**Background**

Plants that fill gas cylinders still shift them by hand between pallets. Our buyers are machine builders who fit out filling and sorting lines. They want a floor-mounted six-axis handling robot arm, with its cylinder gripper, to build into their cells. They run two shifts and do their own repairs, so units must change with ordinary tools. It is a middle-priced product: price matters, but a stopped line costs more.

**Goals**

- Carry 325 kg on the tool flange, gripper included, at a reach of 3.1 m from the vertical axis to the tool face.
- Handle cylinders 204 to 232 mm across, 1.5 to 1.8 m high and up to 90 kg full, upright throughout.
- Take steel cylinders from packed rows and set them back. These are 230 mm across at 235 mm pitch, with access from the front only. The few aluminium ones may stand apart.
- Set a cylinder down within ±2 mm.
- Swing through at least 320°, and through a quarter turn in 2 s.
- Offer a version with at least 0.4 m less reach from nearly the same parts.

**Constraints**

- 600 a year.
- At most 3.5 t with its floor fixing, on at most 1.7 × 1.7 m of concrete floor.
- Tool flange to ISO 9409-1-160-11-M12, for other tools.
- Indoors, 5 to 40 °C, dusty, outside explosive zones.
- Supplies: 3 × 400 V through a separate control cabinet, and air at 6 bar.
- Robot safety to ISO 10218. No cylinder may drop when air or power fails, and one person must be able to free a jammed arm.
- The maker machines, cuts and bends sheet, welds, hobs and hardens gears (but cannot grind teeth), paints and assembles. Suppliers offer castings, forgings, extrusions, mouldings, springs, circuit boards and standard drives.

## Design

**What the load asks of the arm**

A full cylinder weighs 90 kg and I expect a gripper of about 150 kg, so 325 kg leaves room for other tools. At full reach the payload hangs 2.89 m in front of the shoulder: 325 × 9.81 × 2.89 = 9.2 kNm. With the arm's own weight I estimate 23 kNm. The row sets the gripper: 5 mm between cylinders admits no finger.

**Link lengths and a one-sided arm**

The shoulder stands 410 mm forward of the swing axis and 780 mm up. The lower arm is 1,075 mm long, and elbow to wrist is 1,565 mm. Equal links of 1,320 mm would move the elbow's housing and drives, an estimated 370 kg, 245 mm further out and cost the shoulder 0.9 kNm. The longer forearm puts about 1.2 kNm more on the elbow, which can bear it.

The lower arm stands on one side only. A fork round the elbow would be stiffer, but it would cover both ends of the joint. One side leaves the axes open for cables. The price is a twist: payload, upper arm and wrist weigh about 995 kg and hang up to 0.4 m aside. That makes up to 3.9 kNm. Stress and twist in the lower arm's box, which the balancer's slot weakens, are still to be worked out.

The forearm is a tube with two 250 mm extenders and the same flange at every joint. Without the extenders the wrist bolts straight to the tube.

**Holding up 23 kNm**

A bare drive would need nearly twice the reducer. A counterweight 0.8 m behind the shoulder would weigh 13.8 / (9.81 × 0.8) = 1.76 t and break the mass limit. I use a spring balancer that pulls on a crank 196 mm from the shoulder axis.

Three nested springs give about 173 N/mm together: 34 kN with the arm upright, 74 kN at full reach. The lever there is 187 mm, so they return 13.8 kNm. Their shear stress reaches 680 to 690 MPa, of 780 allowed, at every full reach. They are shot-peened against fatigue, but 780 is a static limit: their life under this swing of stress must be worked out before release. The middle one is wound left-handed so that the coils cannot mesh.

**Torque, axis by axis**

Motor torque × ratio × 0.85, or the reducer's rating where lower, gives the rated figures.

- Swing: 50 Nm × 238 gives 10.1 kNm, and the reducer allows 8.8. There is no gravity load. I estimate 7,000 kg m² at full reach, so the 20 kNm peak reaches 75°/s in about 0.5 s.
- Shoulder: at most about 10.1 kNm remains when reaching forward, against 12.5.
- Elbow: about 10.0 kNm against 12.5.
- Roll and bend: the cylinder's axis lies 475 mm beyond the bend axis and 460 mm aside, 661 mm in all. Even the whole 325 kg there asks 2.1 kNm, against 2.7.
- Turn: with the slide out, the cylinder asks 90 × 9.81 × 0.71 = 0.63 kNm and the gripper about 0.4, against 1.3. The whole 325 kg may hang at most 0.4 m off this axis.

The cycloidal reducers' main bearings carry the joints; their moment ratings have yet to be checked. The forearm tube runs in taper roller bearings of 170 and 150 mm bore. Payload and wrist bend it by 7.3 kNm at the front bearing. Just behind, where it is only 162/124 mm, that makes 27 MPa. At the edge of the 70 mm outlet for the tool lines, further forward, I expect about 45 MPa. Stiffness rules there, not strength.

**Motors out at the wrist**

Shafts through the forearm would keep the bend and turn motors at the elbow, but each reach would need its own set. The two motors weigh 14 kg each and load the shoulder with only 0.7 kNm, so they sit in the wrist. A gear train lets the bend motor lie behind the bend axis, inside the wrist housing.

**Teeth that cannot be ground**

The gears are 16MnCr5, hobbed and case-hardened. The roll pair needs 0.18 mm of backlash to leave room for run-out, which is 4.5 arcminutes on its 136 mm radius. The roll reducer therefore sits in an eccentric sleeve. With the gears in mesh, a hook spanner moves it up to 0.17 mm either way (1.5 × sin 6.5°), and the reducer's screws then clamp it.

**Taking a cylinder out of a packed row**

The jaws stay outside the row. A slide reaches out 250 mm with two switched permanent magnets, 40 mm wide, and draws the cylinder into the jaws. They pull 6,800 N. At a friction of 0.25 that holds 1,700 N, 1.9 times a full cylinder.

That is too little for a fast swing, so jaws take over. Two pneumatic grippers press each jaw with 4,000 N through sleeved bars. The wedge makes about 9.9 kN of contact force in all, and at a friction of 0.3 it holds 3.4 times the weight. A cup on a 750 mm lift steadies the cap. Magnets and check valves keep hold without air.

**Cast iron, plate and bar**

Base, frame, arms and wrist are ductile iron sand castings. Welding their curved boxes would mean many cut pieces, stress relief and more machining on each of 600 sets, while patterns are paid once. Casting asks for 1.5° of draft, rounded roots and open ways for the cores. Heavy places need chills or risers.

Wrist and gear covers are cast A356, and the thin round covers are spun, for which a supplier must be found. Cable brackets are cut sheet, and the swing and elbow stops are thick plate. The floor plate is S355, good for 345 MPa at this thickness: in an emergency stop one foot's edge bears an estimated 281 MPa, at which S235 would yield. Shafts and motor adapters are turned.

**Stops beyond the travel**

Shoulder, elbow and bend meet rubber or polyurethane buffers. A fixed swing stop would cost its own width in travel, so a loose bar tips over in a flared pocket and allows a full 360°. Roll and turn have no hard stop; the controller alone limits them.

**Cables on the axes**

The trunk rises through the hollow swing reducer. Its 815 mm between clamps twists 221° a metre at the end of the swing, with no loop on the floor. It then crosses shoulder and elbow on their axes.

Wrist cables run in a guide tube on the roll axis, and tool lines wind round it. A bought swivel carries power, signals and air across the last axis. All supplies plug in at the base's rear.

**Building and mending it**

The swing reducer joins frame and base first, and this column goes onto the floor plate. Shoulder drive, lower arm, balancer, upper arm, extenders and wrist follow. The harness is pulled in before the wrist closes the tube.

The keyed pinions go on warm and are drawn up by the thread in the motor's shaft, so the motor's bearings feel no press. The main and roll motors come off from outside. Springs must only be released in a press. Ordinary keys would open a cover on plain screws, with over 30 kN behind it once the rod is free, so the hexagons of its eight screws shear off as they are tightened. The balancer is changed whole, and the spare comes with its rod held out by a spacer.

**Check against the brief**

- Payload: met reaching forward, by estimate, with its centre near the tool face. With the upper arm swung right over backward, the full 325 kg asks about 13.2 kNm of a shoulder rated 12.5. That pose is only for passing through or for the brake, and stays open until the controller enforces this and the buyer agrees.
- Reach: met, 3.30 m to the tool face and 3.05 m to the wrist centre.
- Cylinder sizes: met. The jaws open to 250 mm and close on 196 mm. The cap lift covers 1.5 to 1.8 m. Keeping them upright on the way falls to the controller, to be tested.
- Packed rows: missed for steel until the magnets hold three times the weight, as is usual in lifting, not 1.9. They must pull 10.6 kN together (3 × 883 / 0.25). Whether magnets that fit between the jaws can do so on a cylinder's thin wall is to be checked; grip to be tested. The model below still has the weaker ones, which holds up its release. Aluminium needs 92 to 106 mm free on each side, by its diameter, as the jaws' screw heads stand proud.
- ±2 mm: to be tested. Unset roll play alone is 0.9 mm at 661 mm.
- Swing: 360°, met. Quarter turn about 1.7 s by calculation, to be timed.
- Shorter version: missed as yet. Its reach is 0.5 m less, and guide tube and harness are cut to suit, but three clamps sit in the extenders. Their new places, and the run of the lines between them, have to be worked out. The model below has none, which holds up this version's release.
- Mass about 3.1 t and floor plate 1,520 × 1,450 mm: met.
- Tool flange: met, with eleven M12 threads and a dowel hole on a 160 mm circle. Supplies: met at the arm's sockets; the cabinet is still to be designed.
- Loss of air or power: check valves, magnets and spring-applied brakes hold, to be tested. Two buttons on the base free an axis, but a loaded arm then sinks, so it must be propped first. Whether one person can move the arm while holding both buttons is to be tested. Without 24 V from the cabinet they would do nothing, so it gets a battery of 24 V and 2 Ah that feeds the brakes through these buttons only. A brake takes 1 A, so one can be held open for over an hour; to be tested with the cabinet. ISO 10218 is still to be assessed.
- Repair with ordinary tools: met for the shoulder, elbow and roll motors, with the arm propped. A bare swing or bend motor would need its pinion shrunk on, so spares come with seal and pinion fitted, the bend motor on its adapter. The turn motor comes out only after gripper and turn reducer, and the balancer is changed whole, as its springs need a press. How the reducers change is not worked out; the swing and bend ones carry gears that go on warm.
- Two-shift life, dust and 5 to 40 °C: to be tested. Price: not costed. 600 a year: machining hours not yet added up.

Weak spots still open: at top speed the motors give rated torque only for short strokes, so their heating over a buyer's cycle must be calculated. A run into the swing stop at speed bends its bar, which is then renewed. Whether the bar stops the arm's 6.0 kJ (7,000 × 1.31² / 2) isn't shown; if not, it must be stronger or buffered.

design.py (build123d, millimetres) builds the pieces and their assembly, and ends with product, the parts list, where each made piece names the folder of its shop programs. Its other words: bodies: what moves as one, the first standing still; joins: how the copies of a body hold; joints: a tree, each at 0 in the pose drawn; stops: copies that meet at the end of a range; loops: pins that close a linkage; couples: gears, screws, belts and cables; springs: their two ends; order: each copy with the way it comes from, and how far; show: about six seconds of the product at work; stands: false if it is held, hung or bolted down; mounted: what a wall, door or bench holds; carries: the load of its use; yearly: how many are made in a year; spec: the ratings, loads, sizes and flows of such a product; turn: leaves its place by turning; drives: what moves each axis; tools: tool points with their payload; harnesses: wires and cables with their ends, holds and runs, cut to length. Part 1 of 5:

FILE: design.py
"""Six-axis handling robot, 325 kg and 3.1 m, with a side gripper for gas cylinders, on its floor plate."""

import functools
import math
from collections import defaultdict
from typing import NamedTuple

from build123d import *


# ---------------------------------------------------------------- Axes
# Each link is drawn about its own joint: x forward, y to the robot's left, z up.
SHOULDER_X, SHOULDER_Z = 410, 780
LOWER_ARM = 1075
ELBOW_RISE = 165
FOREARM = 1556
WRIST_TO_FLANGE = 250
POSE = {"swing": 108, "shoulder": -48, "elbow": 57, "roll": -93, "bend": 70, "turn": 99.5}
TRAVEL = {"swing": (-180, 180), "shoulder": (-60, 85), "elbow": (-180, 60), "roll": (-300, 300), "bend": (-100, 100), "turn": (-360, 360)}

DRAFT = math.tan(math.radians(1.5))
PLAY = 0.03  # on the radius of a pilot or a running shaft
PRESS = 0.015  # on the radius of a pressed shaft or bush
SNUG = 0.005  # on the radius of a small bearing's seats
LEAD = 0.8  # lead-in chamfer
POINTED = 25  # larger drills leave a flat floor
# Diamond pins: the head of one far from the pilot or dowel that centres its joint, of one near it, and of a small one; a land's share of the diameter
FAR_HEAD, NEAR_HEAD, SMALL_HEAD, DIAMOND_LAND = 11.8, 11.94, 7.94, 0.15
X, Y, Z = Vector(1, 0, 0), Vector(0, 1, 0), Vector(0, 0, 1)

# Metric threads: pitch, tap drill, clearance hole, ISO 4762 head, key, counterbore.
METRIC = {3: (0.5, 2.5, 3.4, 5.5, 2.5, 6.5), 4: (0.7, 3.3, 4.5, 7, 3, 8), 5: (0.8, 4.2, 5.5, 8.5, 4, 10), 6: (1, 5, 6.6, 10, 5, 11),
          8: (1.25, 6.8, 9, 13, 6, 15), 10: (1.5, 8.5, 11, 16, 8, 18), 12: (1.75, 10.2, 13.5, 18, 10, 20), 16: (2, 14, 17.5, 24, 14, 26),
          20: (2.5, 17.5, 22, 30, 17, 33), 24: (3, 21, 25, 36, 19, 50)}


# ---------------------------------------------------------------- Features that many pieces share
class Holes(NamedTuple):
    """Holes that go in against `out`; a tapped one is drilled four pitches deeper than its thread."""
    points: list
    out: Vector
    d: float
    depth: float
    kind: str = "drilled"
    sink: float = 0
    sink_d: float = 0
    fine: float = 0

    @property
    def pitch(self):
        return self.fine or METRIC[self.d][0]

    @property
    def tap_drill(self):
        return self.d - self.fine if self.fine else METRIC[self.d][1]


class Seat(NamedTuple):
    """A round machined recess that goes in against `out`. The lead-in at its mouth is `lead` wide and slopes by `taper` from the axis."""
    centre: tuple
    out: Vector
    r: float
    depth: float
    lead: float = LEAD
    taper: float = 45

    @property
    def lead_long(self):
        return self.lead / math.tan(math.radians(self.taper))


def tapped(points, out, m, depth, sink=0, sink_d=0, fine=0):
    return Holes([Vector(p) for p in points], out, m, depth, "tapped", sink, sink_d, fine)


def cleared(points, out, m, depth, sink=0):
    return Holes([Vector(p) for p in points], out, METRIC[m][2], depth, "drilled", sink, METRIC[m][5])


def reamed(points, out, d, depth):
    return Holes([Vector(p) for p in points], out, d, depth, "reamed")


def oil_ports(points, out, depth):
    return tapped(points, out, 16, depth, fine=1.5)


def zero_mark(point, out):
    """The marks of two links line up at their axis's zero to well within a turn of its motor, and so set the turn count. Marks"""
    return Holes([Vector(point)], out, 4, 4)


def reaming_stock(d):
    return 0.1 if d <= 13 else 0.25


def polar(r, angle):
    return r * math.cos(math.radians(angle)), r * math.sin(math.radians(angle))


def plane_of(axis, level=0):
    """The sketch plane square to an axis; its coordinates are (y, z), (x, z) or (x, y)."""
    return Plane.YZ.offset(level) if axis.X else Plane.XZ.offset(-level) if axis.Y else Plane.XY.offset(level)


def spots(axis, level, points):
    return [plane_of(axis, level).from_local_coords(p) for p in points]


def ring(centre, axis, r, count, start=0.5):
    """Points evenly spaced on a circle; the first lies `start` pitches round."""
    flat = plane_of(axis)
    return [Vector(centre) + flat.from_local_coords(polar(r, (k + start) * 360 / count)) for k in range(count)]


def aimed(origin, z_dir, x_dir=None):
    return Plane(origin=origin, z_dir=z_dir, x_dir=x_dir).location


def arcs(circles, inset=0):
    """An outline runs anticlockwise like a belt round circles (u, v, r), hollow where r is negative.
    Gives start, middle, end and radius of the arc on each circle."""
    circles = [(u, v, r - inset if r else 0) for u, v, r in circles]
    normals = [math.atan2(b[1] - a[1], b[0] - a[0]) - math.acos((a[2] - b[2]) / math.dist(a[:2], b[:2]))
               for a, b in zip(circles, circles[1:] + circles[:1])]
    found = []
    for k, (u, v, r) in enumerate(circles):
        sweep = (normals[k] - normals[k - 1]) % math.tau - (math.tau if r < 0 else 0)
        turns = [normals[k - 1] + sweep * share for share in (0, 0.5, 1)]
        found.append((*[(u + r * math.cos(t), v + r * math.sin(t)) for t in turns], r))
    return found


def outline(circles, inset=0):
    bends = arcs(circles, inset)
    with BuildSketch() as sketch:
        with BuildLine():
            for (start, middle, end, r), following in zip(bends, bends[1:] + bends[:1]):
                if r:
                    ThreePointArc(start, middle, end)
                Line(end, following[0])
        make_face()
    return sketch.sketch


def both_sides(half):
    """Completes an outline that is symmetric about its first axis."""
    return half + [(u, -v, r) for u, v, r in reversed(half) if v]


def oblong(u0, u1, v0, v1, r=0):
    return [(u1 - r, v0 + r, r), (u1 - r, v1 - r, r), (u0 + r, v1 - r, r), (u0 + r, v0 + r, r)]


def slab(circles, axis, start, end, inset=0, draft=0, edge=0, top=None):
    """An outline drawn from one level to another. It narrows by `draft`, or to the outline `top`; `edge` rounds its far rim."""
    with BuildPart() as part:
        first = plane_of(axis, start) * outline(circles, inset)
        if draft or top:
            loft([first, plane_of(axis, end) * outline(top or circles, inset + draft * abs(end - start))], ruled=True)
        else:
            extrude(first, abs(end - start), dir=axis * (end - start))
        if edge:
            fillet([e for e in part.edges() if abs(e.center().dot(axis) - end) < 0.01], edge)
    return part.part


def turned(profile, origin=(0, 0, 0), axis=Z):
    """A solid of revolution through corners (r, z), or (r, z, radius) where the corner is rounded."""
    with BuildPart() as part:
        with BuildSketch(Plane.XZ) as sketch:
            with BuildLine():
                Polyline(*[corner[:2] for corner in profile], close=True)
            make_face()
            for r, z, *radius in profile:
                if radius:
                    fillet(sketch.vertices().sort_by_distance((r, z, 0))[0], radius[0])
        revolve(axis=Axis.Z)
    return aimed(origin, axis) * part.part


def rod(r, start, end, origin=(0, 0, 0), axis=Z, bore=0):
    return turned([(bore, start), (r, start), (r, end), (bore, end)], origin, axis)


def stepped(outside, inside=(), lead=LEAD):
    """A turned profile from steps (r, from z, to z), with a lead-in on every outer corner."""
    corners = [(r, z) for r, *span in outside for z in span]
    corners += [(r, z) for r, *span in inside or [(0, outside[0][1], outside[-1][2])] for z in span][::-1]
    profile = []
    for before, here, after in zip(corners[-1:] + corners, corners, corners[1:] + corners[:1]):
        back, on = (Vector(before) - Vector(here)).normalized(), (Vector(after) - Vector(here)).normalized()
        if here[0] and on.cross(back).Z > 0.9:
            profile += [(here[0] + lead * way.X, here[1] + lead * way.Y) for way in (back, on)]
        else:
            profile.append(here)
    return profile


def cut(*solids):
    add(list(solids), mode=Mode.SUBTRACT)


def drill(*patterns):
    """Cuts holes into the part being built."""
    for holes in patterns:
        r, floor = holes.d / 2, holes.sink + holes.depth
        bore = [(holes.sink_d / 2, 0), (holes.sink_d / 2, -holes.sink)] if holes.sink else []
        bore += [(r, -holes.sink), (r, -floor)]
        if holes.kind == "tapped":
            r = holes.tap_drill / 2
            bore += [(r, -floor), (r, -floor - 4 * holes.pitch)]
        if holes.kind == "reamed":
            r -= reaming_stock(holes.d)
            bore += [(r, -floor)]
        tool = turned([(0, 0), *bore, (0, bore[-1][1] - 0.6 * r * (2 * r <= POINTED))])
        cut(*[aimed(p, holes.out) * tool for p in holes.points])


def bore(*seats):
    """Cuts round seats into the part being built."""
    for seat in seats:
        mouth = [(seat.r, -seat.lead_long)] * bool(seat.lead) + [(seat.r + seat.lead, 0)]
        cut(turned([(0, -seat.depth), (seat.r, -seat.depth), *mouth, (0, 0)], seat.centre, seat.out))


def creases(shape):
    """Edges at which two faces meet at an angle, with the two normals."""
    faces = defaultdict(list)
    for face in shape.faces():
        for edge in face.edges():
            faces[edge].append(face)
    normals = {edge: [face.normal_at(edge @ 0.5) for face in pair] for edge, pair in faces.items() if len(pair) == 2}
    return {edge: (a, b) for edge, (a, b) in normals.items() if a.get_angle(b) > 10}


def valleys(shape):
    """Sharp inside corners."""
    return [edge for edge, (a, b) in creases(shape).items() if shape.solid().is_inside(edge @ 0.5 + (a - b).normalized() / 2)]


# ---------------------------------------------------------------- Bought drives
class Motor(NamedTuple):
    """Servomotor."""
    flange: float
    corner_r: float
    body: float
    cap: float
    length: float
    pilot_r: float
    bolt_r: float
    bolt: int
    shaft_r: float
    shaft: float
    outlet: tuple
    kg: tuple  # case, stator, rotor, brake, resolver, each bearing
    name: str
    iron: tuple = ()  # radii of rotor and stator, where they are larger than the frame's usual ones


class Reducer(NamedTuple):
    """Cycloidal reducer."""
    flange_r: float
    flange: float
    body_r: float
    carrier_r: float
    length: float
    case_ring: tuple
    out_ring: tuple
    shaft_r: float
    offset: float
    ratio: int
    kg: tuple  # case, carrier, input, each disc, each bearing
    name: str


# The main and wrist motors are wound for 2 N m an ampere, and so make 363 V at 3000 rpm; the roll motor, with 2.6, makes 330 V at its 2090 rpm.
MAIN_MOTOR = Motor(180, 116, 164, 172, 320, 65, 100, 12, 16, 70, (94, 0, -292), (8.7, 13.4, 13, 3, 0.3, 0.25),
                   "AC servomotor 8 kW 400 V 3000 rpm, 50 Nm at stall on 25 A, 100 Nm peak on 55 A, with 24 V brake, resolver and thermistor", (52, 77))
ROLL_MOTOR = Motor(180, 116, 164, 172, 230, 65, 100, 12, 12, 48, (94, 0, -202), (8.4, 8.5, 5.4, 3, 0.3, 0.2),
                   "AC servomotor 5.5 kW 400 V 2200 rpm, 26 Nm at stall on 10 A, 65 Nm peak on 28 A, with 24 V brake, resolver and thermistor")
BEND_MOTOR = Motor(130, 82, 128, 146, 240, 47.5, 72.5, 8, 12, 48, (-24, -14, -248), (4.5, 4.4, 3.2, 1.3, 0.2, 0.2),
                   "AC servomotor 4 kW 400 V 3000 rpm, 19 Nm at stall on 9.5 A, 51 Nm peak on 28 A, with 24 V brake, resolver and thermistor, rear sockets")
TURN_MOTOR = BEND_MOTOR._replace(length=265, outlet=(72, 0, -90), name=BEND_MOTOR.name.replace("rear sockets", "flying leads"))
MOTOR_FLANGE, MOTOR_CAP, SOCKET_HIGH = 18, 56, 8
SOCKETS = {"power": (-12, 13, "M23 8"), "signal": (22, 8, "M12 12")}  # place beside the outlet, radius and plug
MAIN_SOCKETS = SOCKETS | {"power": (-12, 20, "M40 8")}
SPIGOT, LIP, ADAPTER = 4, 3, 25  # a pilot's length, the rim that centres a link on a carrier, a motor adapter's thickness
KEYS = {16: (10, 3.3), 12: (8, 3.3), 88: (16, 4.3)}  # DIN 6885 width and hub depth, by the shaft's radius
SHAFT_THREADS = {16: (12, 28), 12: (8, 19)}  # DIN 332-2 thread and its depth in a motor's shaft end, by the shaft's radius
# A motor's seal runs on a collar behind its shaft end: the key passes 4.9 mm or more inside the lip, and a 15 degree cone then opens it.
SHAFT_SEALS = {16: (25, 34, 8), 12: (20, 27.5, 8)}  # DIN 3760: the collar's radius, outside radius and width, by the shaft end's radius
COLLAR, SEAL_CONE = 18, (1.2, 4.5)  # the collar's length; width and length of the cone that leads a shaft into its seal
# Each motor's flange has a seat for a seal of its own. The swing motor uses it, as its pinion would not pass a seal in the frame.
FLANGE_SEAL_RIM, FLANGE_SEAL_WIDE = 6, 5  # how far that seal stands beyond the collar, and its width

SHOULDER_REDUCER = Reducer(220, 50, 180, 150, 150, (200, 32, 12), (120, 18, 16), 16, 0, 300, (54, 42, 0.6, 8.8, 1.7),
                           "cycloidal reducer 300:1, 12500 Nm at 5 rpm, coaxial input")
ELBOW_REDUCER = SHOULDER_REDUCER._replace(offset=60, kg=(55, 42, 3.6, 8.8, 1.7), name="cycloidal reducer 300:1, 12500 Nm at 5 rpm, long offset input")
SMALL_REDUCER = Reducer(108, 30, 84, 68, 100, (97, 16, 8), (39, 10, 12), 12, 0, 81, (8.9, 5.2, 0.33, 0.95, 0.5), "cycloidal reducer 1750 Nm 81:1")
BEND_REDUCER = Reducer(118, 25, 95, 78, 86, (107, 16, 10), (57, 12, 12), 12, 0, 101, (7.4, 5.9, 0.43, 1.1, 0.5),
                       "cycloidal reducer 2700 Nm 101:1, through-bolted carrier")
SWING_REDUCER = Reducer(266, 95, 256, 216, 150, (240, 24, 12), (150, 18, 16), 88, 0, 41, (75, 85, 5.8, 15, 2.2),
                        "hollow cycloidal reducer 8800 Nm 41:1")


class Gear(NamedTuple):
    module: float
    teeth: int
    start: float
    end: float
    backlash: float = 0.12

    @property
    def r(self):
        return self.module * self.teeth / 2

    @property
    def tip(self):
        return self.r + self.module


# The flanks are hobbed and hardened, but not ground afterwards, as no machine here grinds teeth
# So the roll gears have room for 0.1 of run-out each, and the axis has 4.5 arcminutes of play until its eccentric is set
SWING_PINION, SWING_GEAR = Gear(3, 21, 0, 30), Gear(3, 122, 0, 26)
ROLL_PINION, ROLL_GEAR = Gear(4, 44, 28, 82, 0.09), Gear(4, 68, 10, 60, 0.09)
BEND_PINION, BEND_IDLER, BEND_GEAR = Gear(2.5, 24, 0, 20), Gear(2.5, 84, -2, 20), Gear(2.5, 40, 0, 18)


# ---------------------------------------------------------------- Base
BASE_TOP, BASE_DECK, BASE_WALL, BASE_FLANGE, FOOT = 212, 106, 28, 40, 6
BASE_REAR, CHEEK_Y, BOLT_SEAT, BOX_TOP = -700, 322, 70, 206
BASE_PLAN = both_sides([(360, 120, 40), (315, 225, 40), (110, 355, 40), (-200, 295, 100), (-480, 560, -200), (-880, 318, 40)])
BASE_SIDE = [(450, -20, 0), (450, BASE_DECK, 0), (-400, BASE_DECK + 80, -80), (-540, BOX_TOP - 50, 50), (-786, BOX_TOP - 20, 20), (-752, -20, 0)]
BASE_NECK = [(0, 80), (330, 80), (328, 112, 10), (250, 170, 40), (248, BASE_TOP), (0, BASE_TOP)]
BASE_BOLTS = [polar(365, half + side * angle) for half in (0, 180) for side in (1, -1) for angle in (47, 62)]
FEET = [[(*BASE_BOLTS[k], 31), (*BASE_BOLTS[k + 1], 31)] for k in range(0, 8, 2)]
SLEEVE_SPOTS, SLEEVE_R, SLEEVE_DEPTH = [(345, -130), (-430, 322)], 12.5, 16
SLEEVE_PADS = [[(x - 1, y, 24), (x + 1, y, 24)] for x, y in SLEEVE_SPOTS]
BASE_WINDOW = oblong(-290, 290, 44, 160, 20)
BASE_ARCH = [(125, -20, 0), (95, 22, 26), (-95, 22, 26), (-125, -20, 0)]
CABLE_BORE, SWING_TUBE_R, SWING_TUBE = 62, 70, 56  # the swing reducer's centre tube: both radii, and how far it stands into the frame
# The stop is a loose bar in a flared pocket. The frame's lug tips it against the pocket's wall, a degree past half a turn either way,
STOP_X, STOP_Z, STOP_LONG, STOP_HALF, STOP_THICK, STOP_PLAY, STOP_SWING = -289, 138, 124, 26, 25.4, 1.5, 21
STOP_LEDGE, STOP_GABLE, STOP_KEEPER = 198, 30, 90
STOP_WAIST = STOP_HALF / math.cos(math.radians(STOP_SWING))
STOP_MOUTH = STOP_WAIST + (STOP_LEDGE - STOP_Z) * math.tan(math.radians(STOP_SWING))
STOP_POCKET = both_sides([(STOP_LEDGE - STOP_Z, STOP_MOUTH, 0), (0, STOP_WAIST, 0), (20 - STOP_HALF, STOP_WAIST - 20, 20)])
STOP_GROOVE = oblong(STOP_KEEPER - 14, STOP_KEEPER + 7, -41, 41, 8)  # the tip of the bar's screw runs in it, and keeps the bar from lifting out
STOP_SEAT = aimed((STOP_X, 0, STOP_Z), -X, Z)
BASE_CLAMP = Vector(-385, 0, BASE_DECK - BASE_WALL)
CONNECTOR_SCREWS = [(y, z) for y in (-300, -100, 100, 300) for z in (28, 176)]
GUARD_SCREWS = [(x, y) for x in (-575, -650) for y in (-280, 280)]
# The brake buttons sit in plain sight in the base's left wall, clear of the guard
BUTTON_PAD_AT = Vector(-595, 364, 97)
BUTTON_SEAT = aimed(BUTTON_PAD_AT, Y, -X)
BUTTON_PAD, BUTTON_WINDOW, BUTTON_SCREWS = oblong(-86, 86, -53, 53, 10), oblong(-64, 64, -33, 33, 12), [(x, y) for x in (-75, 75) for y in (-42, 42)]
BASE_HOLES = {
    "floor": cleared(spots(Z, BASE_DECK, BASE_BOLTS), Z, 24, BOLT_SEAT, BASE_DECK - BOLT_SEAT),
    "reducer": cleared(ring((0, 0, BASE_TOP - BASE_FLANGE), Z, *SWING_REDUCER.out_ring[:2]), -Z, 16, BASE_FLANGE - 4, 4),
    "sleeves": reamed(spots(Z, 0, SLEEVE_SPOTS), -Z, 2 * SLEEVE_R, SLEEVE_DEPTH + 2),
    "plate": tapped(spots(X, BASE_REAR, CONNECTOR_SCREWS), -X, 6, 16),
    "buttons": tapped([(BUTTON_SEAT * Pos(p)).position for p in BUTTON_SCREWS], Y, 6, 16),
    "guard": tapped(spots(Z, BOX_TOP, GUARD_SCREWS), Z, 8, BASE_WALL),
    "accessory": tapped(spots(Z, BASE_DECK, [(350, 0), (0, 346), (0, -346)]), Z, 8, BASE_WALL),
    "zero": zero_mark((250, 0, BASE_TOP - 8), X),
    "earth": tapped([(-590, -30, BOX_TOP - BASE_WALL)], -Z, 8, 18),
    "dowel": reamed(ring((0, 0, BASE_TOP), Z, 190, 2), Z, 12, 14),
    "clamp": tapped([BASE_CLAMP], -Z, 8, 15)}


@functools.cache
def base_skin():
    with BuildPart() as skin:
        add(slab(BASE_PLAN, Z, FOOT, BASE_TOP + 10, draft=DRAFT))
        add(slab(BASE_SIDE, Y, -450, 450), mode=Mode.INTERSECT)
        fillet([e for e in creases(skin.part) if e.center().Z > FOOT + 1], 12)
        cut(slab(oblong(-900, BASE_REAR, -CHEEK_Y, CHEEK_Y, 6), Z, 0, BASE_TOP + 10))
        add(turned(BASE_NECK))
        add(slab(oblong(STOP_X - 56, -220, -84, 84, 14), Z, BASE_DECK, STOP_LEDGE, draft=DRAFT))
        fillet(valleys(skin.part), 8)
        add(STOP_SEAT * slab(both_sides([(STOP_KEEPER - 8, 30, 22), (STOP_LEDGE - STOP_Z - 6, 76, 0)]), Z, 0, -STOP_GABLE))
        cut(STOP_SEAT * slab(STOP_POCKET, Z, 0, STOP_THICK + 2 * STOP_PLAY), STOP_SEAT * slab(STOP_GROOVE, Z, 0, -11))
        cut(STOP_SEAT * slab(oblong(20, 32, -STOP_HALF, STOP_HALF, 5), Z, STOP_THICK, 60))
        add([slab(foot, Z, FOOT + 1, 0, draft=DRAFT) for foot in FEET + SLEEVE_PADS])
        add(BUTTON_SEAT * slab(BUTTON_PAD, Z, -16, 0))
    return skin.part


@functools.cache
def base_room():
    """Open underneath."""
    with BuildPart() as room:
        add(slab(BASE_PLAN, Z, -20, BASE_TOP, inset=BASE_WALL, draft=DRAFT))
        roof = [(450, -30, 0), (450, BASE_DECK - BASE_WALL, 0), *BASE_SIDE[2:4], (BASE_REAR + 38, BOX_TOP - 38, 38), (BASE_REAR + BASE_WALL, -30, 0)]
        add(slab(roof, Y, -450, 450, inset=BASE_WALL), mode=Mode.INTERSECT)
        add(turned([(0, 40), (296, 40), (296, 94, 20), (218, 150, 20), (217, BASE_TOP - BASE_FLANGE, 8), (CABLE_BORE + 2, BASE_TOP - BASE_FLANGE, 25),
                    (CABLE_BORE, BASE_TOP + 40), (0, BASE_TOP + 40)]))
        cut(*[slab(foot, Z, BASE_TOP, -30, inset=-14, draft=DRAFT) for foot in FEET + SLEEVE_PADS])
        add(slab(BASE_ARCH, Y, -430, 430))
        add([slab(BASE_WINDOW, X, BASE_REAR - 20, BASE_REAR + 40), BUTTON_SEAT * slab(BUTTON_WINDOW, Z, -50, 10)])
    return room.part


def make_base():
    with BuildPart() as base:
        add(base_skin())
        cut(base_room())
        drill(*BASE_HOLES.values())
    return base.part


# ---------------------------------------------------------------- Frame
FRAME_BOTTOM = BASE_TOP + SWING_REDUCER.length
FRAME_DECK, SWING_MOTOR_Z = FRAME_BOTTOM + 66, FRAME_BOTTOM + 76
SWING_MOTOR_Y = SWING_PINION.r + SWING_GEAR.r
HUB_R, HUB_FRONT, HUB_BACK, WALL_IN, WALL_OUT, LEG_IN, LEG_OUT = 252, 150, -8, 80, 122, 38, 140
COVER_R, COVER_HIGH, SHOULDER_FACE = 224, 32, 128
SHOULDER_LEDGE = SHOULDER_FACE - SHOULDER_REDUCER.flange
BALANCER_Y = -135
PIVOT_X, PIVOT_Z, POST_FACE = -380, 660, -240
BRACKET_IN, BRACKET_WIDE, BRACKET_HALF, BRACKET_BOLTS = 190, 50, 102, (-80, 80)
POST_YS = [BALANCER_Y + side * (BRACKET_IN + BRACKET_WIDE / 2) for side in (1, -1)]
FRAME_PLAN = [(40, 0, 285), (85, 282, 40), (-95, 282, 40), (-275, 135, 55), (-290, -362, 40), (-60, -362, 40)]
FRAME_WALL = [(250, 420, 20), (SHOULDER_X, SHOULDER_Z, HUB_R - 14), (330, 1010, 50), (245, 940, 100), (-5, 910, -132), (-170, 748, 30), (-180, 420, 20)]
FRAME_LEG = [(300, 402, 34), (400, 452, 36), (SHOULDER_X, SHOULDER_Z, HUB_R - 4), (232, 640, 30), (232, 400, 30)]
FRAME_POST = [(-120, 400, 16), (-150, 750, 24), (POST_FACE + 20, 760, 14), (POST_FACE - 8, 550, -14), (-294, 516, 20), (-300, 400, 16)]
# The leg is a cored box, as deep as the lower arm's stop allows, and the oval opens only its outer wall. A buttress spreads its load over the deck, and a
# pillar frames the window. At full reach the oval's edge bears 105 MPa at rest, 150 at rated swing torque and 210 in an emergency stop
LEG_HOLLOW, LEG_WALL = [(340, 486, 22), (244, 568, 18), (244, 428, 18), (296, 432, 22)], 30
BUTTRESS_ROOT, BUTTRESS_TOE = [(282, 404, 20), (282, 484, 20), (266, 490, 20), (266, 404, 20)], [(244, 392, 14), (244, 402, 14), (230, 406, 14), (230, 392, 14)]
BUTTRESS_Y, PILLAR_Y, OVAL_FLOOR = (60, -170), (52, 110), 88
FRAME_PILLAR = [(250, 412, 12), (250, 850, 20), (190, 850, 20), (84, 740, 24), (76, 412, 16)]
POST_GUSSET = [(-50, 412, 14), (-156, 640, 14), (-170, 412, 14)]
FRAME_EYE = [(425, 985, 70), (474, 1062, 24)]
GUSSETS = [[(120, 410, 8), (196, 410, 8), (108, 752, 8)], [(-330, 410, 8), (-205, 410, 8), (-325, 535, 8)]]
GUSSET_X = (-226, -196)
OVAL = [(388, 499, 23), (310, 486, 32)]
WINDOW = oblong(118, 192, 455, 650, 34)
POST_PADS = [oblong(y - 27, y + 27, PIVOT_Z - BRACKET_HALF, PIVOT_Z + BRACKET_HALF, 6) for y in POST_YS]
MOTOR_PAD = oblong(-96, 96, WALL_OUT + 10, SWING_MOTOR_Y + 90, 22)
DATUM_Y, DATUM_PADS = -403, [oblong(-280, -100, 372, 412, 10), oblong(-215, -165, 680, 730, 12)]
LUG_ROOT, LUG_TIP, LUG_BOTTOM = oblong(282, 318, -53, 53, 6), oblong(289, 318, -9, 9, 6), 246
DAMPER_R, DAMPER_Y, DAMPER_HIGH, DAMPER_ANGLES = 276, 14, 20, (158, 327)
BOX_AT, BOX_SIZE, BOX_BOLTS = Vector(-48, 84, 778), (76, 76, 56), [(-22, 17), (22, 17)]
FRAME_CLAMPS = {"middle": (100, 10, FRAME_DECK), "side": (180, -170, FRAME_DECK), "rear": (-205, 95, 774), "deck": (-250, -30, FRAME_DECK)}


def shoulder(y):
    return SHOULDER_X, y, SHOULDER_Z


def damper_seat(k):
    """Where a damper stands on its lug, facing the lower arm's stop."""
    return Pos(shoulder(DAMPER_Y)) * Rot(0, DAMPER_ANGLES[k], 0) * aimed((0, 0, DAMPER_R), -X if k else X, Z)


# The reducer has no holes under the pinion, so that the floor of the oil room is closed there.
SWING_BOLTS = [p for p in ring((0, 0, FRAME_BOTTOM), Z, *SWING_REDUCER.case_ring[:2]) if p.Y < 230]
FRAME_SEATS = {
    "cover": Seat(shoulder(HUB_FRONT), Y, COVER_R + 6, HUB_FRONT - SHOULDER_LEDGE, 1.5, 20),  # a long cone eases the O-ring in
    "shoulder": Seat(shoulder(SHOULDER_LEDGE), Y, SHOULDER_REDUCER.body_r, SHOULDER_LEDGE - HUB_BACK),
    "seal": Seat((0, 0, FRAME_BOTTOM + 40), -Z, 85, 12),
    "pinion": Seat((0, SWING_MOTOR_Y, FRAME_BOTTOM), -Z, SWING_PINION.tip + 2.5, SWING_MOTOR_Z - FRAME_BOTTOM, 0),
    "motor": Seat((0, SWING_MOTOR_Y, SWING_MOTOR_Z), Z, MAIN_MOTOR.pilot_r, SPIGOT + 1)}
LEG_SPOTS = [Vector(128, WALL_OUT, 720), Vector(234, LEG_OUT, 460), Vector(376, LEG_OUT, 432)]
LEVEL_PORTS = spots(Y, 321.5, [(side * 76, 396) for side in (1, -1)])
FRAME_HOLES = {
    "swing": tapped(SWING_BOLTS, -Z, 12, 26),
    "dowel": reamed([(-SWING_REDUCER.case_ring[0], 0, FRAME_BOTTOM), (SWING_REDUCER.case_ring[0], 0, FRAME_BOTTOM)], -Z, 12, 14),
    "shoulder": tapped(ring(shoulder(SHOULDER_LEDGE), Y, *SHOULDER_REDUCER.case_ring[:2]), Y, 12, 27),
    "motor": tapped(ring((0, SWING_MOTOR_Y, SWING_MOTOR_Z), Z, MAIN_MOTOR.bolt_r, 4), Z, 12, 21),
    "brackets": tapped([(POST_FACE, y, PIVOT_Z + z) for y in POST_YS for z in BRACKET_BOLTS], -X, 16, 36),
    "wall": tapped(spots(Y, WALL_OUT, [(-106, 720), (-106, 670), (-106, 620), (215, 985)]), Y, 8, WALL_OUT - WALL_IN),
    "clamping": Holes(LEG_SPOTS, Y, METRIC[10][1], LEG_OUT - LEG_IN + 4),
    "leg": tapped(LEG_SPOTS, Y, 10, 20),
    "deck": tapped(spots(Z, FRAME_DECK, [(200, -212), (150, 245), (-150, 245), (-295, -100), (-45, -290), (-300, -240), (120, -265)]), Z, 8, FRAME_DECK - FRAME_BOTTOM),
    "level": tapped(LEVEL_PORTS, Y, 20, 14, fine=1.5),
    "passages": Holes(LEVEL_PORTS, Y, 12, 148),
    "zero": zero_mark((SHOULDER_X + HUB_R + 4, HUB_BACK + 15, SHOULDER_Z), X),
    "earth": tapped([(140, -45, FRAME_DECK)], Z, 8, 16),
    "puller": Holes(spots(Y, LEG_OUT, [(268, 542)]), Y, 24, LEG_OUT - LEG_IN),
    "eye": Holes(spots(Y, WALL_OUT, [FRAME_EYE[1][:2]]), Y, 17.5, WALL_OUT - WALL_IN),
    "box": tapped([BOX_AT + p for p in BOX_BOLTS], Z, 8, 17),
    "oil": oil_ports([(128, -128, FRAME_DECK)], Z, 26),
    **{f"damper {k}": tapped([damper_seat(k).position], Plane(damper_seat(k)).z_dir, 8, 15) for k in (0, 1)},
    "clamps": tapped(FRAME_CLAMPS.values(), Z, 8, 15)}


def rounded(circles, axis, start, end, edge):
    """A slab with both rims rounded."""
    with BuildPart() as part:
        add(slab(circles, axis, start, end))
        fillet(list(creases(part.part)), edge)
    return part.part


@functools.cache
def frame_skin():
    with BuildPart() as skin:
        add(slab(FRAME_PLAN, Z, FRAME_BOTTOM, FRAME_DECK, draft=DRAFT, edge=12))
        add([rounded(FRAME_WALL, Y, WALL_IN, WALL_OUT, 10), rounded(FRAME_PILLAR, Y, *PILLAR_Y, 8)])
        add([*[rounded(FRAME_POST, Y, y - 32, y + 34, 10) for y in POST_YS], rounded(POST_GUSSET, Y, POST_YS[1] - 16, POST_YS[1] + 18, 8)])
        fillet(valleys(skin.part), 16)
        add([rounded(gusset, X, *GUSSET_X, 6) for gusset in GUSSETS])
        fillet(valleys(skin.part), 12)
        add([rounded(FRAME_LEG, Y, LEG_IN, LEG_OUT, 14), slab(BUTTRESS_ROOT, Y, *BUTTRESS_Y, top=BUTTRESS_TOE)])
        fillet(valleys(skin.part), 8)
        add(turned([(0, HUB_BACK), (HUB_R + 4, HUB_BACK, 10), (HUB_R, HUB_FRONT, 12), (0, HUB_FRONT)], shoulder(0), Y))
        fillet(valleys(skin.part), 6)
        add([slab(MOTOR_PAD, Z, FRAME_DECK - 20, SWING_MOTOR_Z, draft=DRAFT), *[slab(pad, X, POST_FACE + 20, POST_FACE) for pad in POST_PADS]])
        add(rounded(FRAME_EYE, Y, WALL_IN + 4, WALL_OUT - 3, 6))
        add([slab(pad, Y, POST_YS[1] - 26, DATUM_Y) for pad in DATUM_PADS])
        add(slab(LUG_ROOT, Z, FRAME_BOTTOM, LUG_BOTTOM, top=LUG_TIP))
        add([damper_seat(k) * slab(oblong(-45, 20, -reach, 20, 8), Z, -45, 0) for k, reach in enumerate((44, 20))])
    return skin.part


@functools.cache
def frame_room():
    """The cable way through the wall, the hollow of the leg, and the centre gear's chamber. Chamber"""
    with BuildPart() as room:
        add(slab(WINDOW, Y, LEG_IN, HUB_FRONT))
        add([slab(OVAL, Y, HUB_FRONT, OVAL_FLOOR, edge=18), rounded(LEG_HOLLOW, Y, LEG_IN + LEG_WALL, LEG_OUT - LEG_WALL, 14)])
        add(slab(oblong(-300, -90, -378, -272, 24), Z, FRAME_BOTTOM - 10, FRAME_BOTTOM + 34, draft=DRAFT, edge=12))
        add(slab(oblong(POST_YS[0] - 66, WALL_IN, FRAME_DECK, 545, 12), X, -340, -80))
        add(turned([(0, -10), (198, -10), (196, 40, 5), (74, 40), (74, 90), (0, 90)], (0, 0, FRAME_BOTTOM)))
    return room.part


def make_frame():
    with BuildPart() as frame:
        add(frame_skin())
        cut(frame_room())
        bore(*FRAME_SEATS.values())
        drill(*FRAME_HOLES.values())
    return frame.part


# ---------------------------------------------------------------- Lower arm
ARM_WALL, ARM_PLATE, ARM_EDGE = 16, 35, 30
HUB_FACE, HUB_OUTER = SHOULDER_FACE - SHOULDER_REDUCER.length, -275
ELBOW_FACE = -170
HEAD_FACE, HEAD_OUTER = ELBOW_FACE - ELBOW_REDUCER.length, -480
ARM_SIDE = [(0, 0, 250), (-150, 180, 398), (0, LOWER_ARM, 208), (-15, 860, 262), (-212, 320, -120)]
ARM_FRONT = [(HUB_FACE - 8 - 40, -300, 40), (HUB_FACE - 8 - 150, 215, 150), (HEAD_FACE - 8 + 200, 890, -200), (HEAD_FACE - 8 - 40, 1350, 40),
             (HEAD_OUTER + 5 + 40, 1350, 40), (HEAD_OUTER + 5 + 250, 880, 250), (HUB_OUTER + 5 - 250, 290, -250), (HUB_OUTER + 5 + 40, -300, 40)]
ARM_MOUTH, ARM_COVER_R, ARM_COVER_RING, ARM_RIM = 142, 160, (151, 6), 158
CRANK, EAR_GAP, EAR_SHAFT_R, EAR_BORE = 196, 33, 25, (-210, -65)
EAR_SLOT = [(-CRANK, 0, 63), (-330, 260, 45), (-330, -330, 30), (-100, -290, 44)]
ARM_BOSSES, CORE_PLUG = [(122, 392), (-34, 385), (-44, 552)], (50, 478)
ARM_BAR = [(122, 278, 28), (-36, 298, 28)]
ARM_STOP = Rot(0, 230, 0)
# Behind the frame's dampers the stop's finger flares into a foot, which spreads the blow along the hub's rim
FINGER_HALF, FINGER_FLARE, FINGER_FOOT, FINGER_ROOT = 28, 40, 120, 196
FINGER_SIDE = [(-34, FINGER_ROOT, 0), (2, 245, -16), (24, 269, 8), (24, 284, 8), (-56, 272, 20), (-100, FINGER_ROOT, 0)]
FINGER_FLANK = [(FINGER_FOOT, HUB_OUTER, 0), (FINGER_FOOT, -44, 0), (FINGER_HALF + FINGER_FLARE, 4, -FINGER_FLARE), (FINGER_HALF, LEG_IN, 0)]
FINGER_BACK = [(FINGER_FOOT, FINGER_ROOT, 0), (FINGER_HALF - 6, 263, 30)]
# A block on the elbow reducer's flange meets a damper on either end of a curved rib, a little beyond the travel. All
OVERTRAVEL, ELBOW_STOP_ANGLE, ELBOW_STOP_HALF, ELBOW_RIB, ELBOW_DAMPER_R, ELBOW_DAMPER_Y = 1.5, 56.25, 28, (186, 226), 204, ELBOW_FACE - 84
ELBOW_DAMPER_ANGLES = [ELBOW_STOP_ANGLE + end + side * (ELBOW_STOP_HALF + OVERTRAVEL) for end, side in zip(TRAVEL["elbow"], (-1, 1))]
ELBOW_DAMPERS = [Pos(0, ELBOW_DAMPER_Y, LOWER_ARM) * Rot(0, angle, 0) * aimed((0, 0, ELBOW_DAMPER_R), out, Z) for angle, out in zip(ELBOW_DAMPER_ANGLES, (X, -X))]
# Under the rib a pad ties the wall to the reducer's plate
RIB_PAD_ANGLES = (ELBOW_DAMPER_ANGLES[0], 180, ELBOW_DAMPER_ANGLES[1])
RIB_PAD = [(0, LOWER_ARM - 100, 110), *[(u, LOWER_ARM + v, 96) for u, v in (polar(ELBOW_DAMPER_R, 90 - angle) for angle in RIB_PAD_ANGLES)]]


def arm_face(z):
    """Where the sloping inner face of the lower arm lies at a height."""
    (y0, z0), (y1, z1) = arcs(ARM_FRONT)[1][2], arcs(ARM_FRONT)[2][0]
    return y0 + (y1 - y0) * (z - z0) / (z1 - z0)


ARM_NORMAL = Vector(0, 1, arm_face(0) - arm_face(1)).normalized()
ARM_ENDS = [(0, HUB_FACE, HUB_OUTER), (LOWER_ARM, HEAD_FACE, HEAD_OUTER)]
ARM_SEATS = [Seat((0, face + LIP, z), Y, SHOULDER_REDUCER.carrier_r, LIP) for z, face, _ in ARM_ENDS]
EAR_SEAT = Seat((-CRANK, EAR_BORE[0], 0), -Y, EAR_SHAFT_R, EAR_BORE[1] - EAR_BORE[0], 0)
ARM_HOLES = {
    "hub": cleared(ring((0, HUB_FACE - ARM_PLATE - 3, 0), Y, *SHOULDER_REDUCER.out_ring[:2]), -Y, 16, ARM_PLATE, 3),
    "head": cleared(ring((0, HEAD_FACE - ARM_PLATE - 3, LOWER_ARM), Y, *ELBOW_REDUCER.out_ring[:2]), -Y, 16, ARM_PLATE, 3),
    "clamping": tapped([p for z, y, _ in ARM_ENDS for p in ring((0, y - ARM_PLATE - 3, z), Y, 70, 6, 0)], -Y, 8, ARM_PLATE),
    "covers": tapped([p for z, _, y in ARM_ENDS for p in ring((0, y, z), Y, *ARM_COVER_RING)], -Y, 6, 18),
    "bosses": tapped([(x, arm_face(z) + 12, z) for x, z in ARM_BOSSES], Y, 8, 34),
    "accessory": tapped([(ARM_BOSSES[0][0], arm_face(ARM_BOSSES[2][1]), ARM_BOSSES[2][1])], ARM_NORMAL, 6, 8),
    "bar": tapped(spots(Y, HUB_FACE, [(80, 283), (6, 293)]), Y, 8, 16),
    "dowels": reamed([(SHOULDER_REDUCER.out_ring[0], face, z) for z, face, _ in ARM_ENDS], Y, 12, 14),
    "shoulder zero": zero_mark((250, HUB_FACE - 44, 0), X),
    "elbow zero": zero_mark((0, HEAD_FACE - 44, LOWER_ARM + 200), Z),
    **{f"damper {k}": tapped([seat.position], Plane(seat).z_dir, 8, 15) for k, seat in enumerate(ELBOW_DAMPERS)},
    "securing": tapped([(-247, EAR_BORE[0] + 26, 0)], -X, 10, 32)}


def arm_beam(inset, edge):
    with BuildPart() as beam:
        add(slab(ARM_SIDE, Y, HUB_FACE, HEAD_OUTER, inset=inset, draft=DRAFT))
        add(slab(ARM_FRONT, X, -400, 400, inset=inset), mode=Mode.INTERSECT)
        fillet(list(creases(beam.part)), edge)
    return beam.part


def stop_finger():
    flank, back = (half + [(-u, v, r) for u, v, r in reversed(half)] for half in (FINGER_FLANK, FINGER_BACK))
    with BuildPart() as finger:
        add(slab(FINGER_SIDE, X, -FINGER_FOOT, FINGER_FOOT))
        add(slab(flank, Z, 0, 400), mode=Mode.INTERSECT)
        add(slab(back, Y, HUB_OUTER, LEG_IN), mode=Mode.INTERSECT)
    return finger.part


@functools.cache
def lower_arm_skin():
    with BuildPart() as skin:
        add(arm_beam(0, ARM_EDGE))
        for z, face, outer in ARM_ENDS:
            add(turned([(90, face - 12), (ARM_RIM + 8, face - 12), (ARM_RIM, face + LIP), (98, face + LIP)], (0, 0, z), Y))
            add(turned([(0, outer), (ARM_COVER_R, outer), (ARM_COVER_R + 4, outer + 14), (0, outer + 14)], (0, 0, z), Y))
        add(slab(ARM_BAR, Y, -80, HUB_FACE, draft=2 * DRAFT, edge=8))
        for x, z in ARM_BOSSES:
            add(turned([(0, -22), (21, -22), (17, 12, 4), (0, 12)], (x, arm_face(z), z), Y))
        fillet(valleys(skin.part), 4)
        cut(turned([(0, -8), (34, -8, 5), (52, 8), (0, 8)], (CORE_PLUG[0], arm_face(CORE_PLUG[1]), CORE_PLUG[1]), ARM_NORMAL))
        add(ARM_STOP * stop_finger())
        first, last = ELBOW_DAMPER_ANGLES
        rib = Plane.YZ * outline(oblong(HEAD_FACE - 22, ELBOW_DAMPER_Y + 18, *ELBOW_RIB, 4))
        revolve(Pos(0, 0, LOWER_ARM) * Rot(0, last, 0) * rib, Axis((0, 0, LOWER_ARM), Y), 360 + first - last)
    return skin.part


@functools.cache
def lower_arm_room():
    """The hollow that carries the harness, open at both joints, and the slot for the balancer's ear. Walls"""
    with BuildPart() as room:
        add(arm_beam(ARM_WALL, ARM_EDGE - ARM_WALL))
        cut(slab([(-CRANK, 0, 46), (-CRANK - 80, 0, 60)], Y, 0, HUB_OUTER))
        for z, face, outer in ARM_ENDS:
            cut(turned([(0, face - ARM_PLATE - 3), (142, face - ARM_PLATE - 3, 10), (172, face - 10), (0, face - 10)], (0, 0, z), Y))
            add(rod(ARM_MOUTH, outer - 40, outer + 40, (0, 0, z), Y))
        cut(slab(RIB_PAD, Y, HEAD_FACE + 20, HEAD_FACE - ARM_PLATE - 1, draft=1))
        add(slab(EAR_SLOT, Y, BALANCER_Y - EAR_GAP, BALANCER_Y + EAR_GAP))
        add(rod(EAR_SHAFT_R + 9, HUB_OUTER - 40, EAR_BORE[0], (-CRANK, 0, 0), Y))
    return room.part


def make_lower_arm():
    with BuildPart() as arm:
        add(lower_arm_skin())
        cut(lower_arm_room())
        bore(*ARM_SEATS, EAR_SEAT)
        drill(*ARM_HOLES.values())
    return arm.part


# ---------------------------------------------------------------- Arm housing
ROLL_MOTOR_Y = ROLL_PINION.r + ROLL_GEAR.r

NOSE, NOSE_R, GEAR_FACE, GEAR_FLOOR, ROLL_FACE, ELBOW_MOTOR_Y = 290, 143, -290, -205, -115, 70
ROLL_AXIS, ROLL_DRIVE = Vector(0, 0, ELBOW_RISE), Vector(0, ROLL_MOTOR_Y, ELBOW_RISE)
GEAR_CASE, GEAR_RIM = [(0, ELBOW_RISE, 166), (ROLL_MOTOR_Y, ELBOW_RISE, 128)], 20
# The roll reducer sits in an eccentric sleeve, whose notched flange lies open under the reducer's own. With the gears in mesh and the reducer's
# screws snug, a hook spanner turns it until the tightest teeth have 0.03 of play; the screws then clamp it. Its slots give 0.17 either way
ECCENTRIC_R, ECCENTRIC_LONG, ECCENTRIC_FLANGE, ECCENTRICITY, ECCENTRIC_TURN = SMALL_REDUCER.body_r + 4, 40, 8, 1.5, 6.5
ROLL_SEAT = ROLL_FACE - ECCENTRIC_FLANGE
GEAR_CASE_RIBS, GEAR_DRAIN = [((0, ELBOW_RISE + 162), 14, -238), ((ROLL_MOTOR_Y + 112, ELBOW_RISE - 55), 11, -210)], Vector(-246, 0, -12)  # ribs: place, radius, end
BARREL = [(0, -230), (156, -230), (152, -140, 60), (132, -60, 80), (132, 150, 60), (NOSE_R, 200, 30), (NOSE_R, NOSE), (0, NOSE)]
MOTOR_COVE = [(0, ROLL_SEAT), (123, ROLL_SEAT), (123, 24, 20), (99, 64, 20), (99, 238, 12), (0, 238)]
TUBE_ROOM = [(0, GEAR_FLOOR - 10), (98, GEAR_FLOOR - 10), (98, -150), (87, -130), (87, 150), (98, 190), (98, NOSE + 30), (0, NOSE + 30)]
DRUM_R = 226
ELBOW_NOSE = [(0, -20, 136), (0, -85, 134)]
ELBOW_PAD = [(72, 8, 20), (-72, 8, 20), (-72, -132, 20), (-30, -180, 16), (72, -176, 20)]
FRONT_BEARING, REAR_BEARING = (85, 115, 38), (75, 105, 38)  # 32934 and 32930: bore and outside radius, width
NOSE_DEPTH = 64
HOUSING_SEATS = {
    "front": Seat(ROLL_AXIS + X * NOSE, X, FRONT_BEARING[1] - PRESS, NOSE_DEPTH),
    "rear": Seat(ROLL_AXIS + X * GEAR_FLOOR, -X, REAR_BEARING[1] - PRESS, REAR_BEARING[2]),
    "roll": Seat(ROLL_DRIVE + (ROLL_SEAT, 0, ECCENTRICITY), X, ECCENTRIC_R, ECCENTRIC_LONG - ECCENTRIC_FLANGE, 0),
    "elbow": Seat((0, ELBOW_FACE, 0), -Y, ELBOW_REDUCER.carrier_r - 8, SPIGOT + 1),
    "motor": Seat((0, ELBOW_MOTOR_Y, -ELBOW_REDUCER.offset), Y, MAIN_MOTOR.pilot_r, SPIGOT + 1),
    "seal": Seat((0, ELBOW_MOTOR_Y - SPIGOT - 1, -ELBOW_REDUCER.offset), Y, *SHAFT_SEALS[MAIN_MOTOR.shaft_r][1:]),
    "shaft": Seat((0, ELBOW_MOTOR_Y, -ELBOW_REDUCER.offset), Y, 30, 38, 0)}
GEAR_SCREWS = [(y + u, z + v) for (y, z, r), angles in zip(GEAR_CASE, ((82, 121, 160, 200, 239, 278), (-78, -26, 26, 78)))
               for u, v in (polar(r - GEAR_RIM / 2, a) for a in angles)] + [(135, ELBOW_RISE + side * 135) for side in (1, -1)]
NOSE_SCREWS = {"near": [polar(129, a) for a in (-30, 15, 60)], "far": [polar(129, a) for a in (155, 190)]}
COUPLING_SCREWS = [(x, -176) for x in (20, 70)]
HOUSING_HOLES = {
    "elbow": tapped(ring((0, ELBOW_FACE, 0), Y, *ELBOW_REDUCER.case_ring[:2]), -Y, 12, 24),
    "motor": tapped(ring(HOUSING_SEATS["motor"].centre, Y, MAIN_MOTOR.bolt_r, 4), Y, 12, 21),
    "roll": tapped(ring(ROLL_DRIVE + X * ROLL_SEAT, X, *SMALL_REDUCER.case_ring[:2]), X, 8, 19),
    "cover": tapped(spots(X, GEAR_FACE, GEAR_SCREWS), -X, 8, 16),
    "nose": tapped([p + ROLL_AXIS for p in spots(X, NOSE, sum(NOSE_SCREWS.values(), []))], X, 8, 17),
    "coupling": tapped(spots(Y, ELBOW_MOTOR_Y, COUPLING_SCREWS), Y, 8, 17),
    "elbow oil": oil_ports(spots(Y, ELBOW_MOTOR_Y - 6, [(112, -62), (-112, -62)]), Y, 32),
    "roll oil": oil_ports([ROLL_AXIS + (-180, 135, side * 108) for side in (1, -1)], X, 25),
    "drain": oil_ports([GEAR_DRAIN], -Z, 32),
    "dowel": reamed([(ELBOW_REDUCER.case_ring[0], ELBOW_FACE, 0)], -Y, 12, 14),
    "zero": zero_mark(ROLL_AXIS + (NOSE - 8, 0, NOSE_R), Z),
    "earth": tapped([ROLL_AXIS + (NOSE, *polar(129, 115))], X, 8, 18)}


@functools.cache
def arm_housing_skin():
    with BuildPart() as skin:
        add(turned(BARREL, ROLL_AXIS, X))
        add(slab(GEAR_CASE, X, GEAR_FACE, -180, draft=DRAFT, edge=20))
        add(turned([(0, -230), (122, -230), (113, ROLL_SEAT), (0, ROLL_SEAT)], ROLL_DRIVE, X))
        add(turned([(0, ELBOW_FACE), (DRUM_R, ELBOW_FACE), (DRUM_R - 3, -70, 50), (192, 24, 30), (0, 24)], axis=Y))
        add(slab(ELBOW_NOSE, Y, -60, ELBOW_MOTOR_Y - 6, draft=DRAFT, edge=6))
        fillet(valleys(skin.part), 6)
        add(slab(ELBOW_PAD, Y, ELBOW_MOTOR_Y - 12, ELBOW_MOTOR_Y, draft=DRAFT))
        add([turned([(0, GEAR_FACE + 8), (r, GEAR_FACE + 8, 6), (r, end, 6), (0, end)], (0, *spot), X) for spot, r, end in GEAR_CASE_RIBS])
        add(turned([(0, 0), (16, 0, 3), (18, 20), (0, 20)], GEAR_DRAIN))
        cut(turned(MOTOR_COVE, ROLL_DRIVE, X))
    return skin.part


@functools.cache
def arm_housing_room():
    """Two oil rooms: the tube with its gears, and the elbow drive. Walls"""
    with BuildPart() as drum:
        add(turned([(0, ELBOW_FACE - 30), (138, ELBOW_FACE - 30), (138, ELBOW_FACE + 40), (202, ELBOW_FACE + 40, 12), (202, -74, 30),
                    (176, 2, 16), (134, 2), (134, 8), (0, 8)], axis=Y))
        add(slab(ELBOW_NOSE, Y, -20, ELBOW_MOTOR_Y - 38, inset=14, edge=4))
        cut(rod(118, -300, 300, ROLL_AXIS, X), rod(168, -300, -186, ROLL_AXIS, X))
    with BuildPart() as room:
        add(turned(TUBE_ROOM, ROLL_AXIS, X))
        add(slab(GEAR_CASE, X, GEAR_FACE - 30, GEAR_FLOOR, inset=GEAR_RIM, edge=5))
        add(rod(ECCENTRIC_R + 4, GEAR_FLOOR - 10, ROLL_FACE - ECCENTRIC_LONG, ROLL_DRIVE, X))
        add(drum.part)
    return room.part


def make_arm_housing():
    with BuildPart() as housing:
        add(arm_housing_skin())
        cut(arm_housing_room())
        bore(*HOUSING_SEATS.values())
        drill(*HOUSING_HOLES.values())
    return housing.part


# ---------------------------------------------------------------- Wrist, drawn about its centre; y is the bend axis
TUBE_R, TUBE_FLANGE_R, TUBE_FLANGE, TUBE_RING = 97, 122, 25, (109, 24)
TUBE_END, EXTENDER, TUBE_PILOT, TUBE_DOWEL = 625, 250, 90, (8, 10)
WRIST_REAR = TUBE_END + 2 * EXTENDER - FOREARM
PRONG_R, THROAT_R, FORK_GAP, WRIST_HALF, WRIST_RIM = 138, 197, 117, 197, 19
IDLER_X = -(BEND_GEAR.r + BEND_IDLER.r)
BEND_MOTOR_X = IDLER_X - BEND_IDLER.r - BEND_PINION.r
WRIST_SIDE = [(0, 0, PRONG_R), (BEND_MOTOR_X, 0, PRONG_R)]
WRIST_POCKET = [(-150, 52, 24), (-108, 100, 16), (-190, 100, 16)]
TILT_BEARING, TILT_BEARING_Y = (50, 75, 24), -150  # 6020; its outer ring floats, as the reducer alone locates the axis
WRIST_RIB, WRIST_DAMPER_AT, WRIST_DAMPER = 15, (-124, 105), (10, 10)  # the rib's half thickness; a damper's place, radius and height
WRIST_SCREWS = [(x + u, v) for x, angles in ((0, (-90, -30, 30, 90)), (BEND_MOTOR_X, (90, 150, 210, 270)), (BEND_MOTOR_X / 2, (90, 270)))
                for u, v in (polar(PRONG_R - WRIST_RIM / 2, a) for a in angles)]
WRIST_COUPLING_AT, WRIST_COUPLING_SIZE, WRIST_COUPLING_BOLTS = Vector(-160, TILT_BEARING_Y, 60), (30, 90, 40), (-37, 37)
PRONG_SEAM = -160
WRIST_SEATS = {
    "flange": Seat((0, WRIST_HALF, 0), Y, BEND_REDUCER.flange_r + 0.5, BEND_REDUCER.flange),
    "reducer": Seat((0, WRIST_HALF - BEND_REDUCER.flange, 0), Y, BEND_REDUCER.body_r, WRIST_HALF - BEND_REDUCER.flange - FORK_GAP),
    "adapter": Seat((BEND_MOTOR_X, WRIST_HALF, 0), Y, SMALL_REDUCER.flange_r, ADAPTER),
    "bearing": Seat((0, TILT_BEARING_Y, 0), -Y, TILT_BEARING[1] + PRESS, TILT_BEARING[2] + 1.5),
    "trunnion": Seat((0, TILT_BEARING_Y, 0), -Y, TILT_BEARING[1] - 6, -TILT_BEARING_Y - FORK_GAP, 0),
    "tube": Seat((WRIST_REAR, 0, 0), -X, TUBE_PILOT, SPIGOT + 1)}
WRIST_HOLES = {
    "tube": tapped(ring((WRIST_REAR, 0, 0), X, *TUBE_RING), -X, 12, 23),
    "reducer": tapped(ring(WRIST_SEATS["reducer"].centre, Y, *BEND_REDUCER.case_ring[:2]), Y, 10, 19),
    "adapter": tapped(ring((BEND_MOTOR_X, WRIST_HALF - ADAPTER, 0), Y, SMALL_REDUCER.case_ring[0], 4, 0), Y, 8, 17),
    "idler": tapped([(IDLER_X, WRIST_HALF, 0)], Y, 10, 20, 16, 20),
    "oil": oil_ports([(x, WRIST_HALF - 20, -PRONG_R) for x in (-170, -120)], -Z, 22),  # rolled up they fill and vent, rolled down they drain
    "dowel": reamed([(WRIST_REAR, 0, -TUBE_RING[0])], -X, *TUBE_DOWEL),
    "coupling": tapped([WRIST_COUPLING_AT + Z * z for z in WRIST_COUPLING_BOLTS], -Y, 6, 15),
    "accessory": tapped([(-275, 45, PRONG_R)], Z, 8, 10),
    "leads": tapped([(20, TILT_BEARING_Y, 90)], -Y, 8, 15),
    "zero": zero_mark((0, -FORK_GAP - 8, -PRONG_R), -Z),
    **{f"damper {side}": tapped([(*WRIST_DAMPER_AT, side * WRIST_RIB)], Z * side, 6, 8) for side in (1, -1)},
    "clamp": tapped([(-260, -165, -PRONG_R)], -Z, 8, WRIST_RIM),
    "gear cover": tapped(spots(Y, WRIST_HALF, WRIST_SCREWS), Y, 6, 14),
    "cable cover": tapped(spots(Y, -WRIST_HALF, WRIST_SCREWS), -Y, 6, 14)}


@functools.cache
def wrist_skin():
    with BuildPart() as skin:
        add(slab(WRIST_SIDE, Y, WRIST_HALF, -WRIST_HALF))
        cut(turned([(0, -FORK_GAP), (THROAT_R, -FORK_GAP, 14), (THROAT_R, FORK_GAP, 14), (0, FORK_GAP)], axis=Y))
        add(turned([(0, WRIST_REAR), (TUBE_FLANGE_R, WRIST_REAR), (PRONG_R - 8, -310), (0, -310)], axis=X))
        fillet(valleys(skin.part), 2.5)
        x, y = WRIST_DAMPER_AT
        add(slab(oblong(-THROAT_R - 6, x + 13, y - 11, FORK_GAP + 6, 4), Z, -WRIST_RIB, WRIST_RIB))
        cut(*[rod(2.5, -WRIST_HALF, -FORK_GAP, (PRONG_SEAM, 0, side * PRONG_R), Y) for side in (1, -1)])
    return skin.part


@functools.cache
def wrist_room():
    """Room for the bend motor, and the cable way into the far prong. Walls"""
    with BuildPart() as room:
        add(slab(oblong(-394, -120, -PRONG_R + 21, PRONG_R - 21, 84), Y, -WRIST_HALF, WRIST_HALF - 56, edge=10))
        cut(rod(THROAT_R + 12, -WRIST_HALF - 10, WRIST_HALF, axis=Y))
        add(slab(WRIST_SIDE, Y, -WRIST_HALF - 30, TILT_BEARING_Y, inset=WRIST_RIM, edge=6))
        add(rod(BEND_MOTOR.corner_r + 1.5, FORK_GAP + 6, WRIST_HALF + 30, (BEND_MOTOR_X, 0, 0), Y))
        add(rod(66, WRIST_REAR - 30, -360, axis=X))
        pocket = slab(WRIST_POCKET, Y, WRIST_HALF + 30, WRIST_HALF - 44, edge=6)
        add([pocket, pocket.mirror(Plane.XY)])
    return room.part


def make_wrist_housing():
    with BuildPart() as wrist:
        add(wrist_skin())
        cut(wrist_room())
        bore(*WRIST_SEATS.values())
        drill(*WRIST_HOLES.values())
    return wrist.part


TILT_R, TILT_REAR, TILT_BORE, TILT_BOSS, TILT_PAD, TOOL_FLANGE = 113, -96, 85, 86, 36, 35
TILT_FACE = WRIST_TO_FLANGE - TOOL_FLANGE - SMALL_REDUCER.length - ADAPTER
TILT_HALF = WRIST_HALF - BEND_REDUCER.length
TRUNNION_RING, TRUNNION_BORE = (38, 6), 26
BEND_DOWELS, SMALL_DOWELS = (66, 3, 0), (57, 2, 0)  # spring pins; with the screws' friction they hold 1.7 times the peak torque
HORN_FACE = WRIST_RIB + WRIST_DAMPER[1]
# A horn meets a damper beyond the travel. It reaches down to the barrel, and its face runs out into the boss in a wide radius
TILT_HORN = [(84, -10, 0), (105, HORN_FACE - 20, -20), (131, HORN_FACE + 4, 4), (112, HORN_FACE + 30, 10), (40, HORN_FACE + 54, 0), (40, -10, 0)]
HORN_Y = (TILT_HALF + 1, TILT_HALF - 49)
TILT_SEATS = {
    "adapter": Seat((TILT_FACE + LIP, 0, 0), X, SMALL_REDUCER.flange_r, LIP),
    "carrier": Seat((0, TILT_HALF + LIP, 0), Y, BEND_REDUCER.carrier_r, LIP),
    "trunnion": Seat((0, -TILT_HALF - LIP, 0), -Y, TILT_BEARING[0] + 2 * PLAY, LIP)}


def carrier_posts(centre, axis):
    """Nine bolts pass through the bend reducer; its three cranks take the other places of the ring."""
    return [p for k, p in enumerate(ring(centre, axis, *BEND_REDUCER.out_ring[:2], 0)) if k % 4]


TILT_HOLES = {
    "reducer": tapped(ring((TILT_FACE, 0, 0), X, *SMALL_REDUCER.case_ring[:2]), X, 8, 18),
    "carrier": tapped(carrier_posts((0, TILT_HALF, 0), Y), Y, 12, 23),
    "dowels": reamed(ring((0, TILT_HALF, 0), Y, *BEND_DOWELS), Y, 12, 14),
    "zero": zero_mark((0, 5 - TILT_HALF, -TILT_BOSS - 0.5), -Z),
    "trunnion": tapped(ring((0, -TILT_HALF, 0), Y, *TRUNNION_RING), -Y, 8, 16)}


@functools.cache
def tilt_skin():
    with BuildPart() as skin:
        add(turned([(0, TILT_REAR), (TILT_R - 12, TILT_REAR, 8), (TILT_R - 7, 40, 40), (TILT_R, 66, 20), (TILT_R, TILT_FACE + LIP), (0, TILT_FACE + LIP)], axis=X))
        add(turned([(0, -TILT_HALF - LIP), (TILT_BOSS, -TILT_HALF - LIP), (TILT_BOSS + 3, 0), (TILT_BOSS, TILT_HALF + LIP), (0, TILT_HALF + LIP)], axis=Y))
        fillet(valleys(skin.part), 6)
        horn = Rot(0, 180 - TRAVEL["bend"][1] - OVERTRAVEL, 0) * slab(TILT_HORN, Y, *HORN_Y)
        add([horn, horn.mirror(Plane.XY)])
    return skin.part
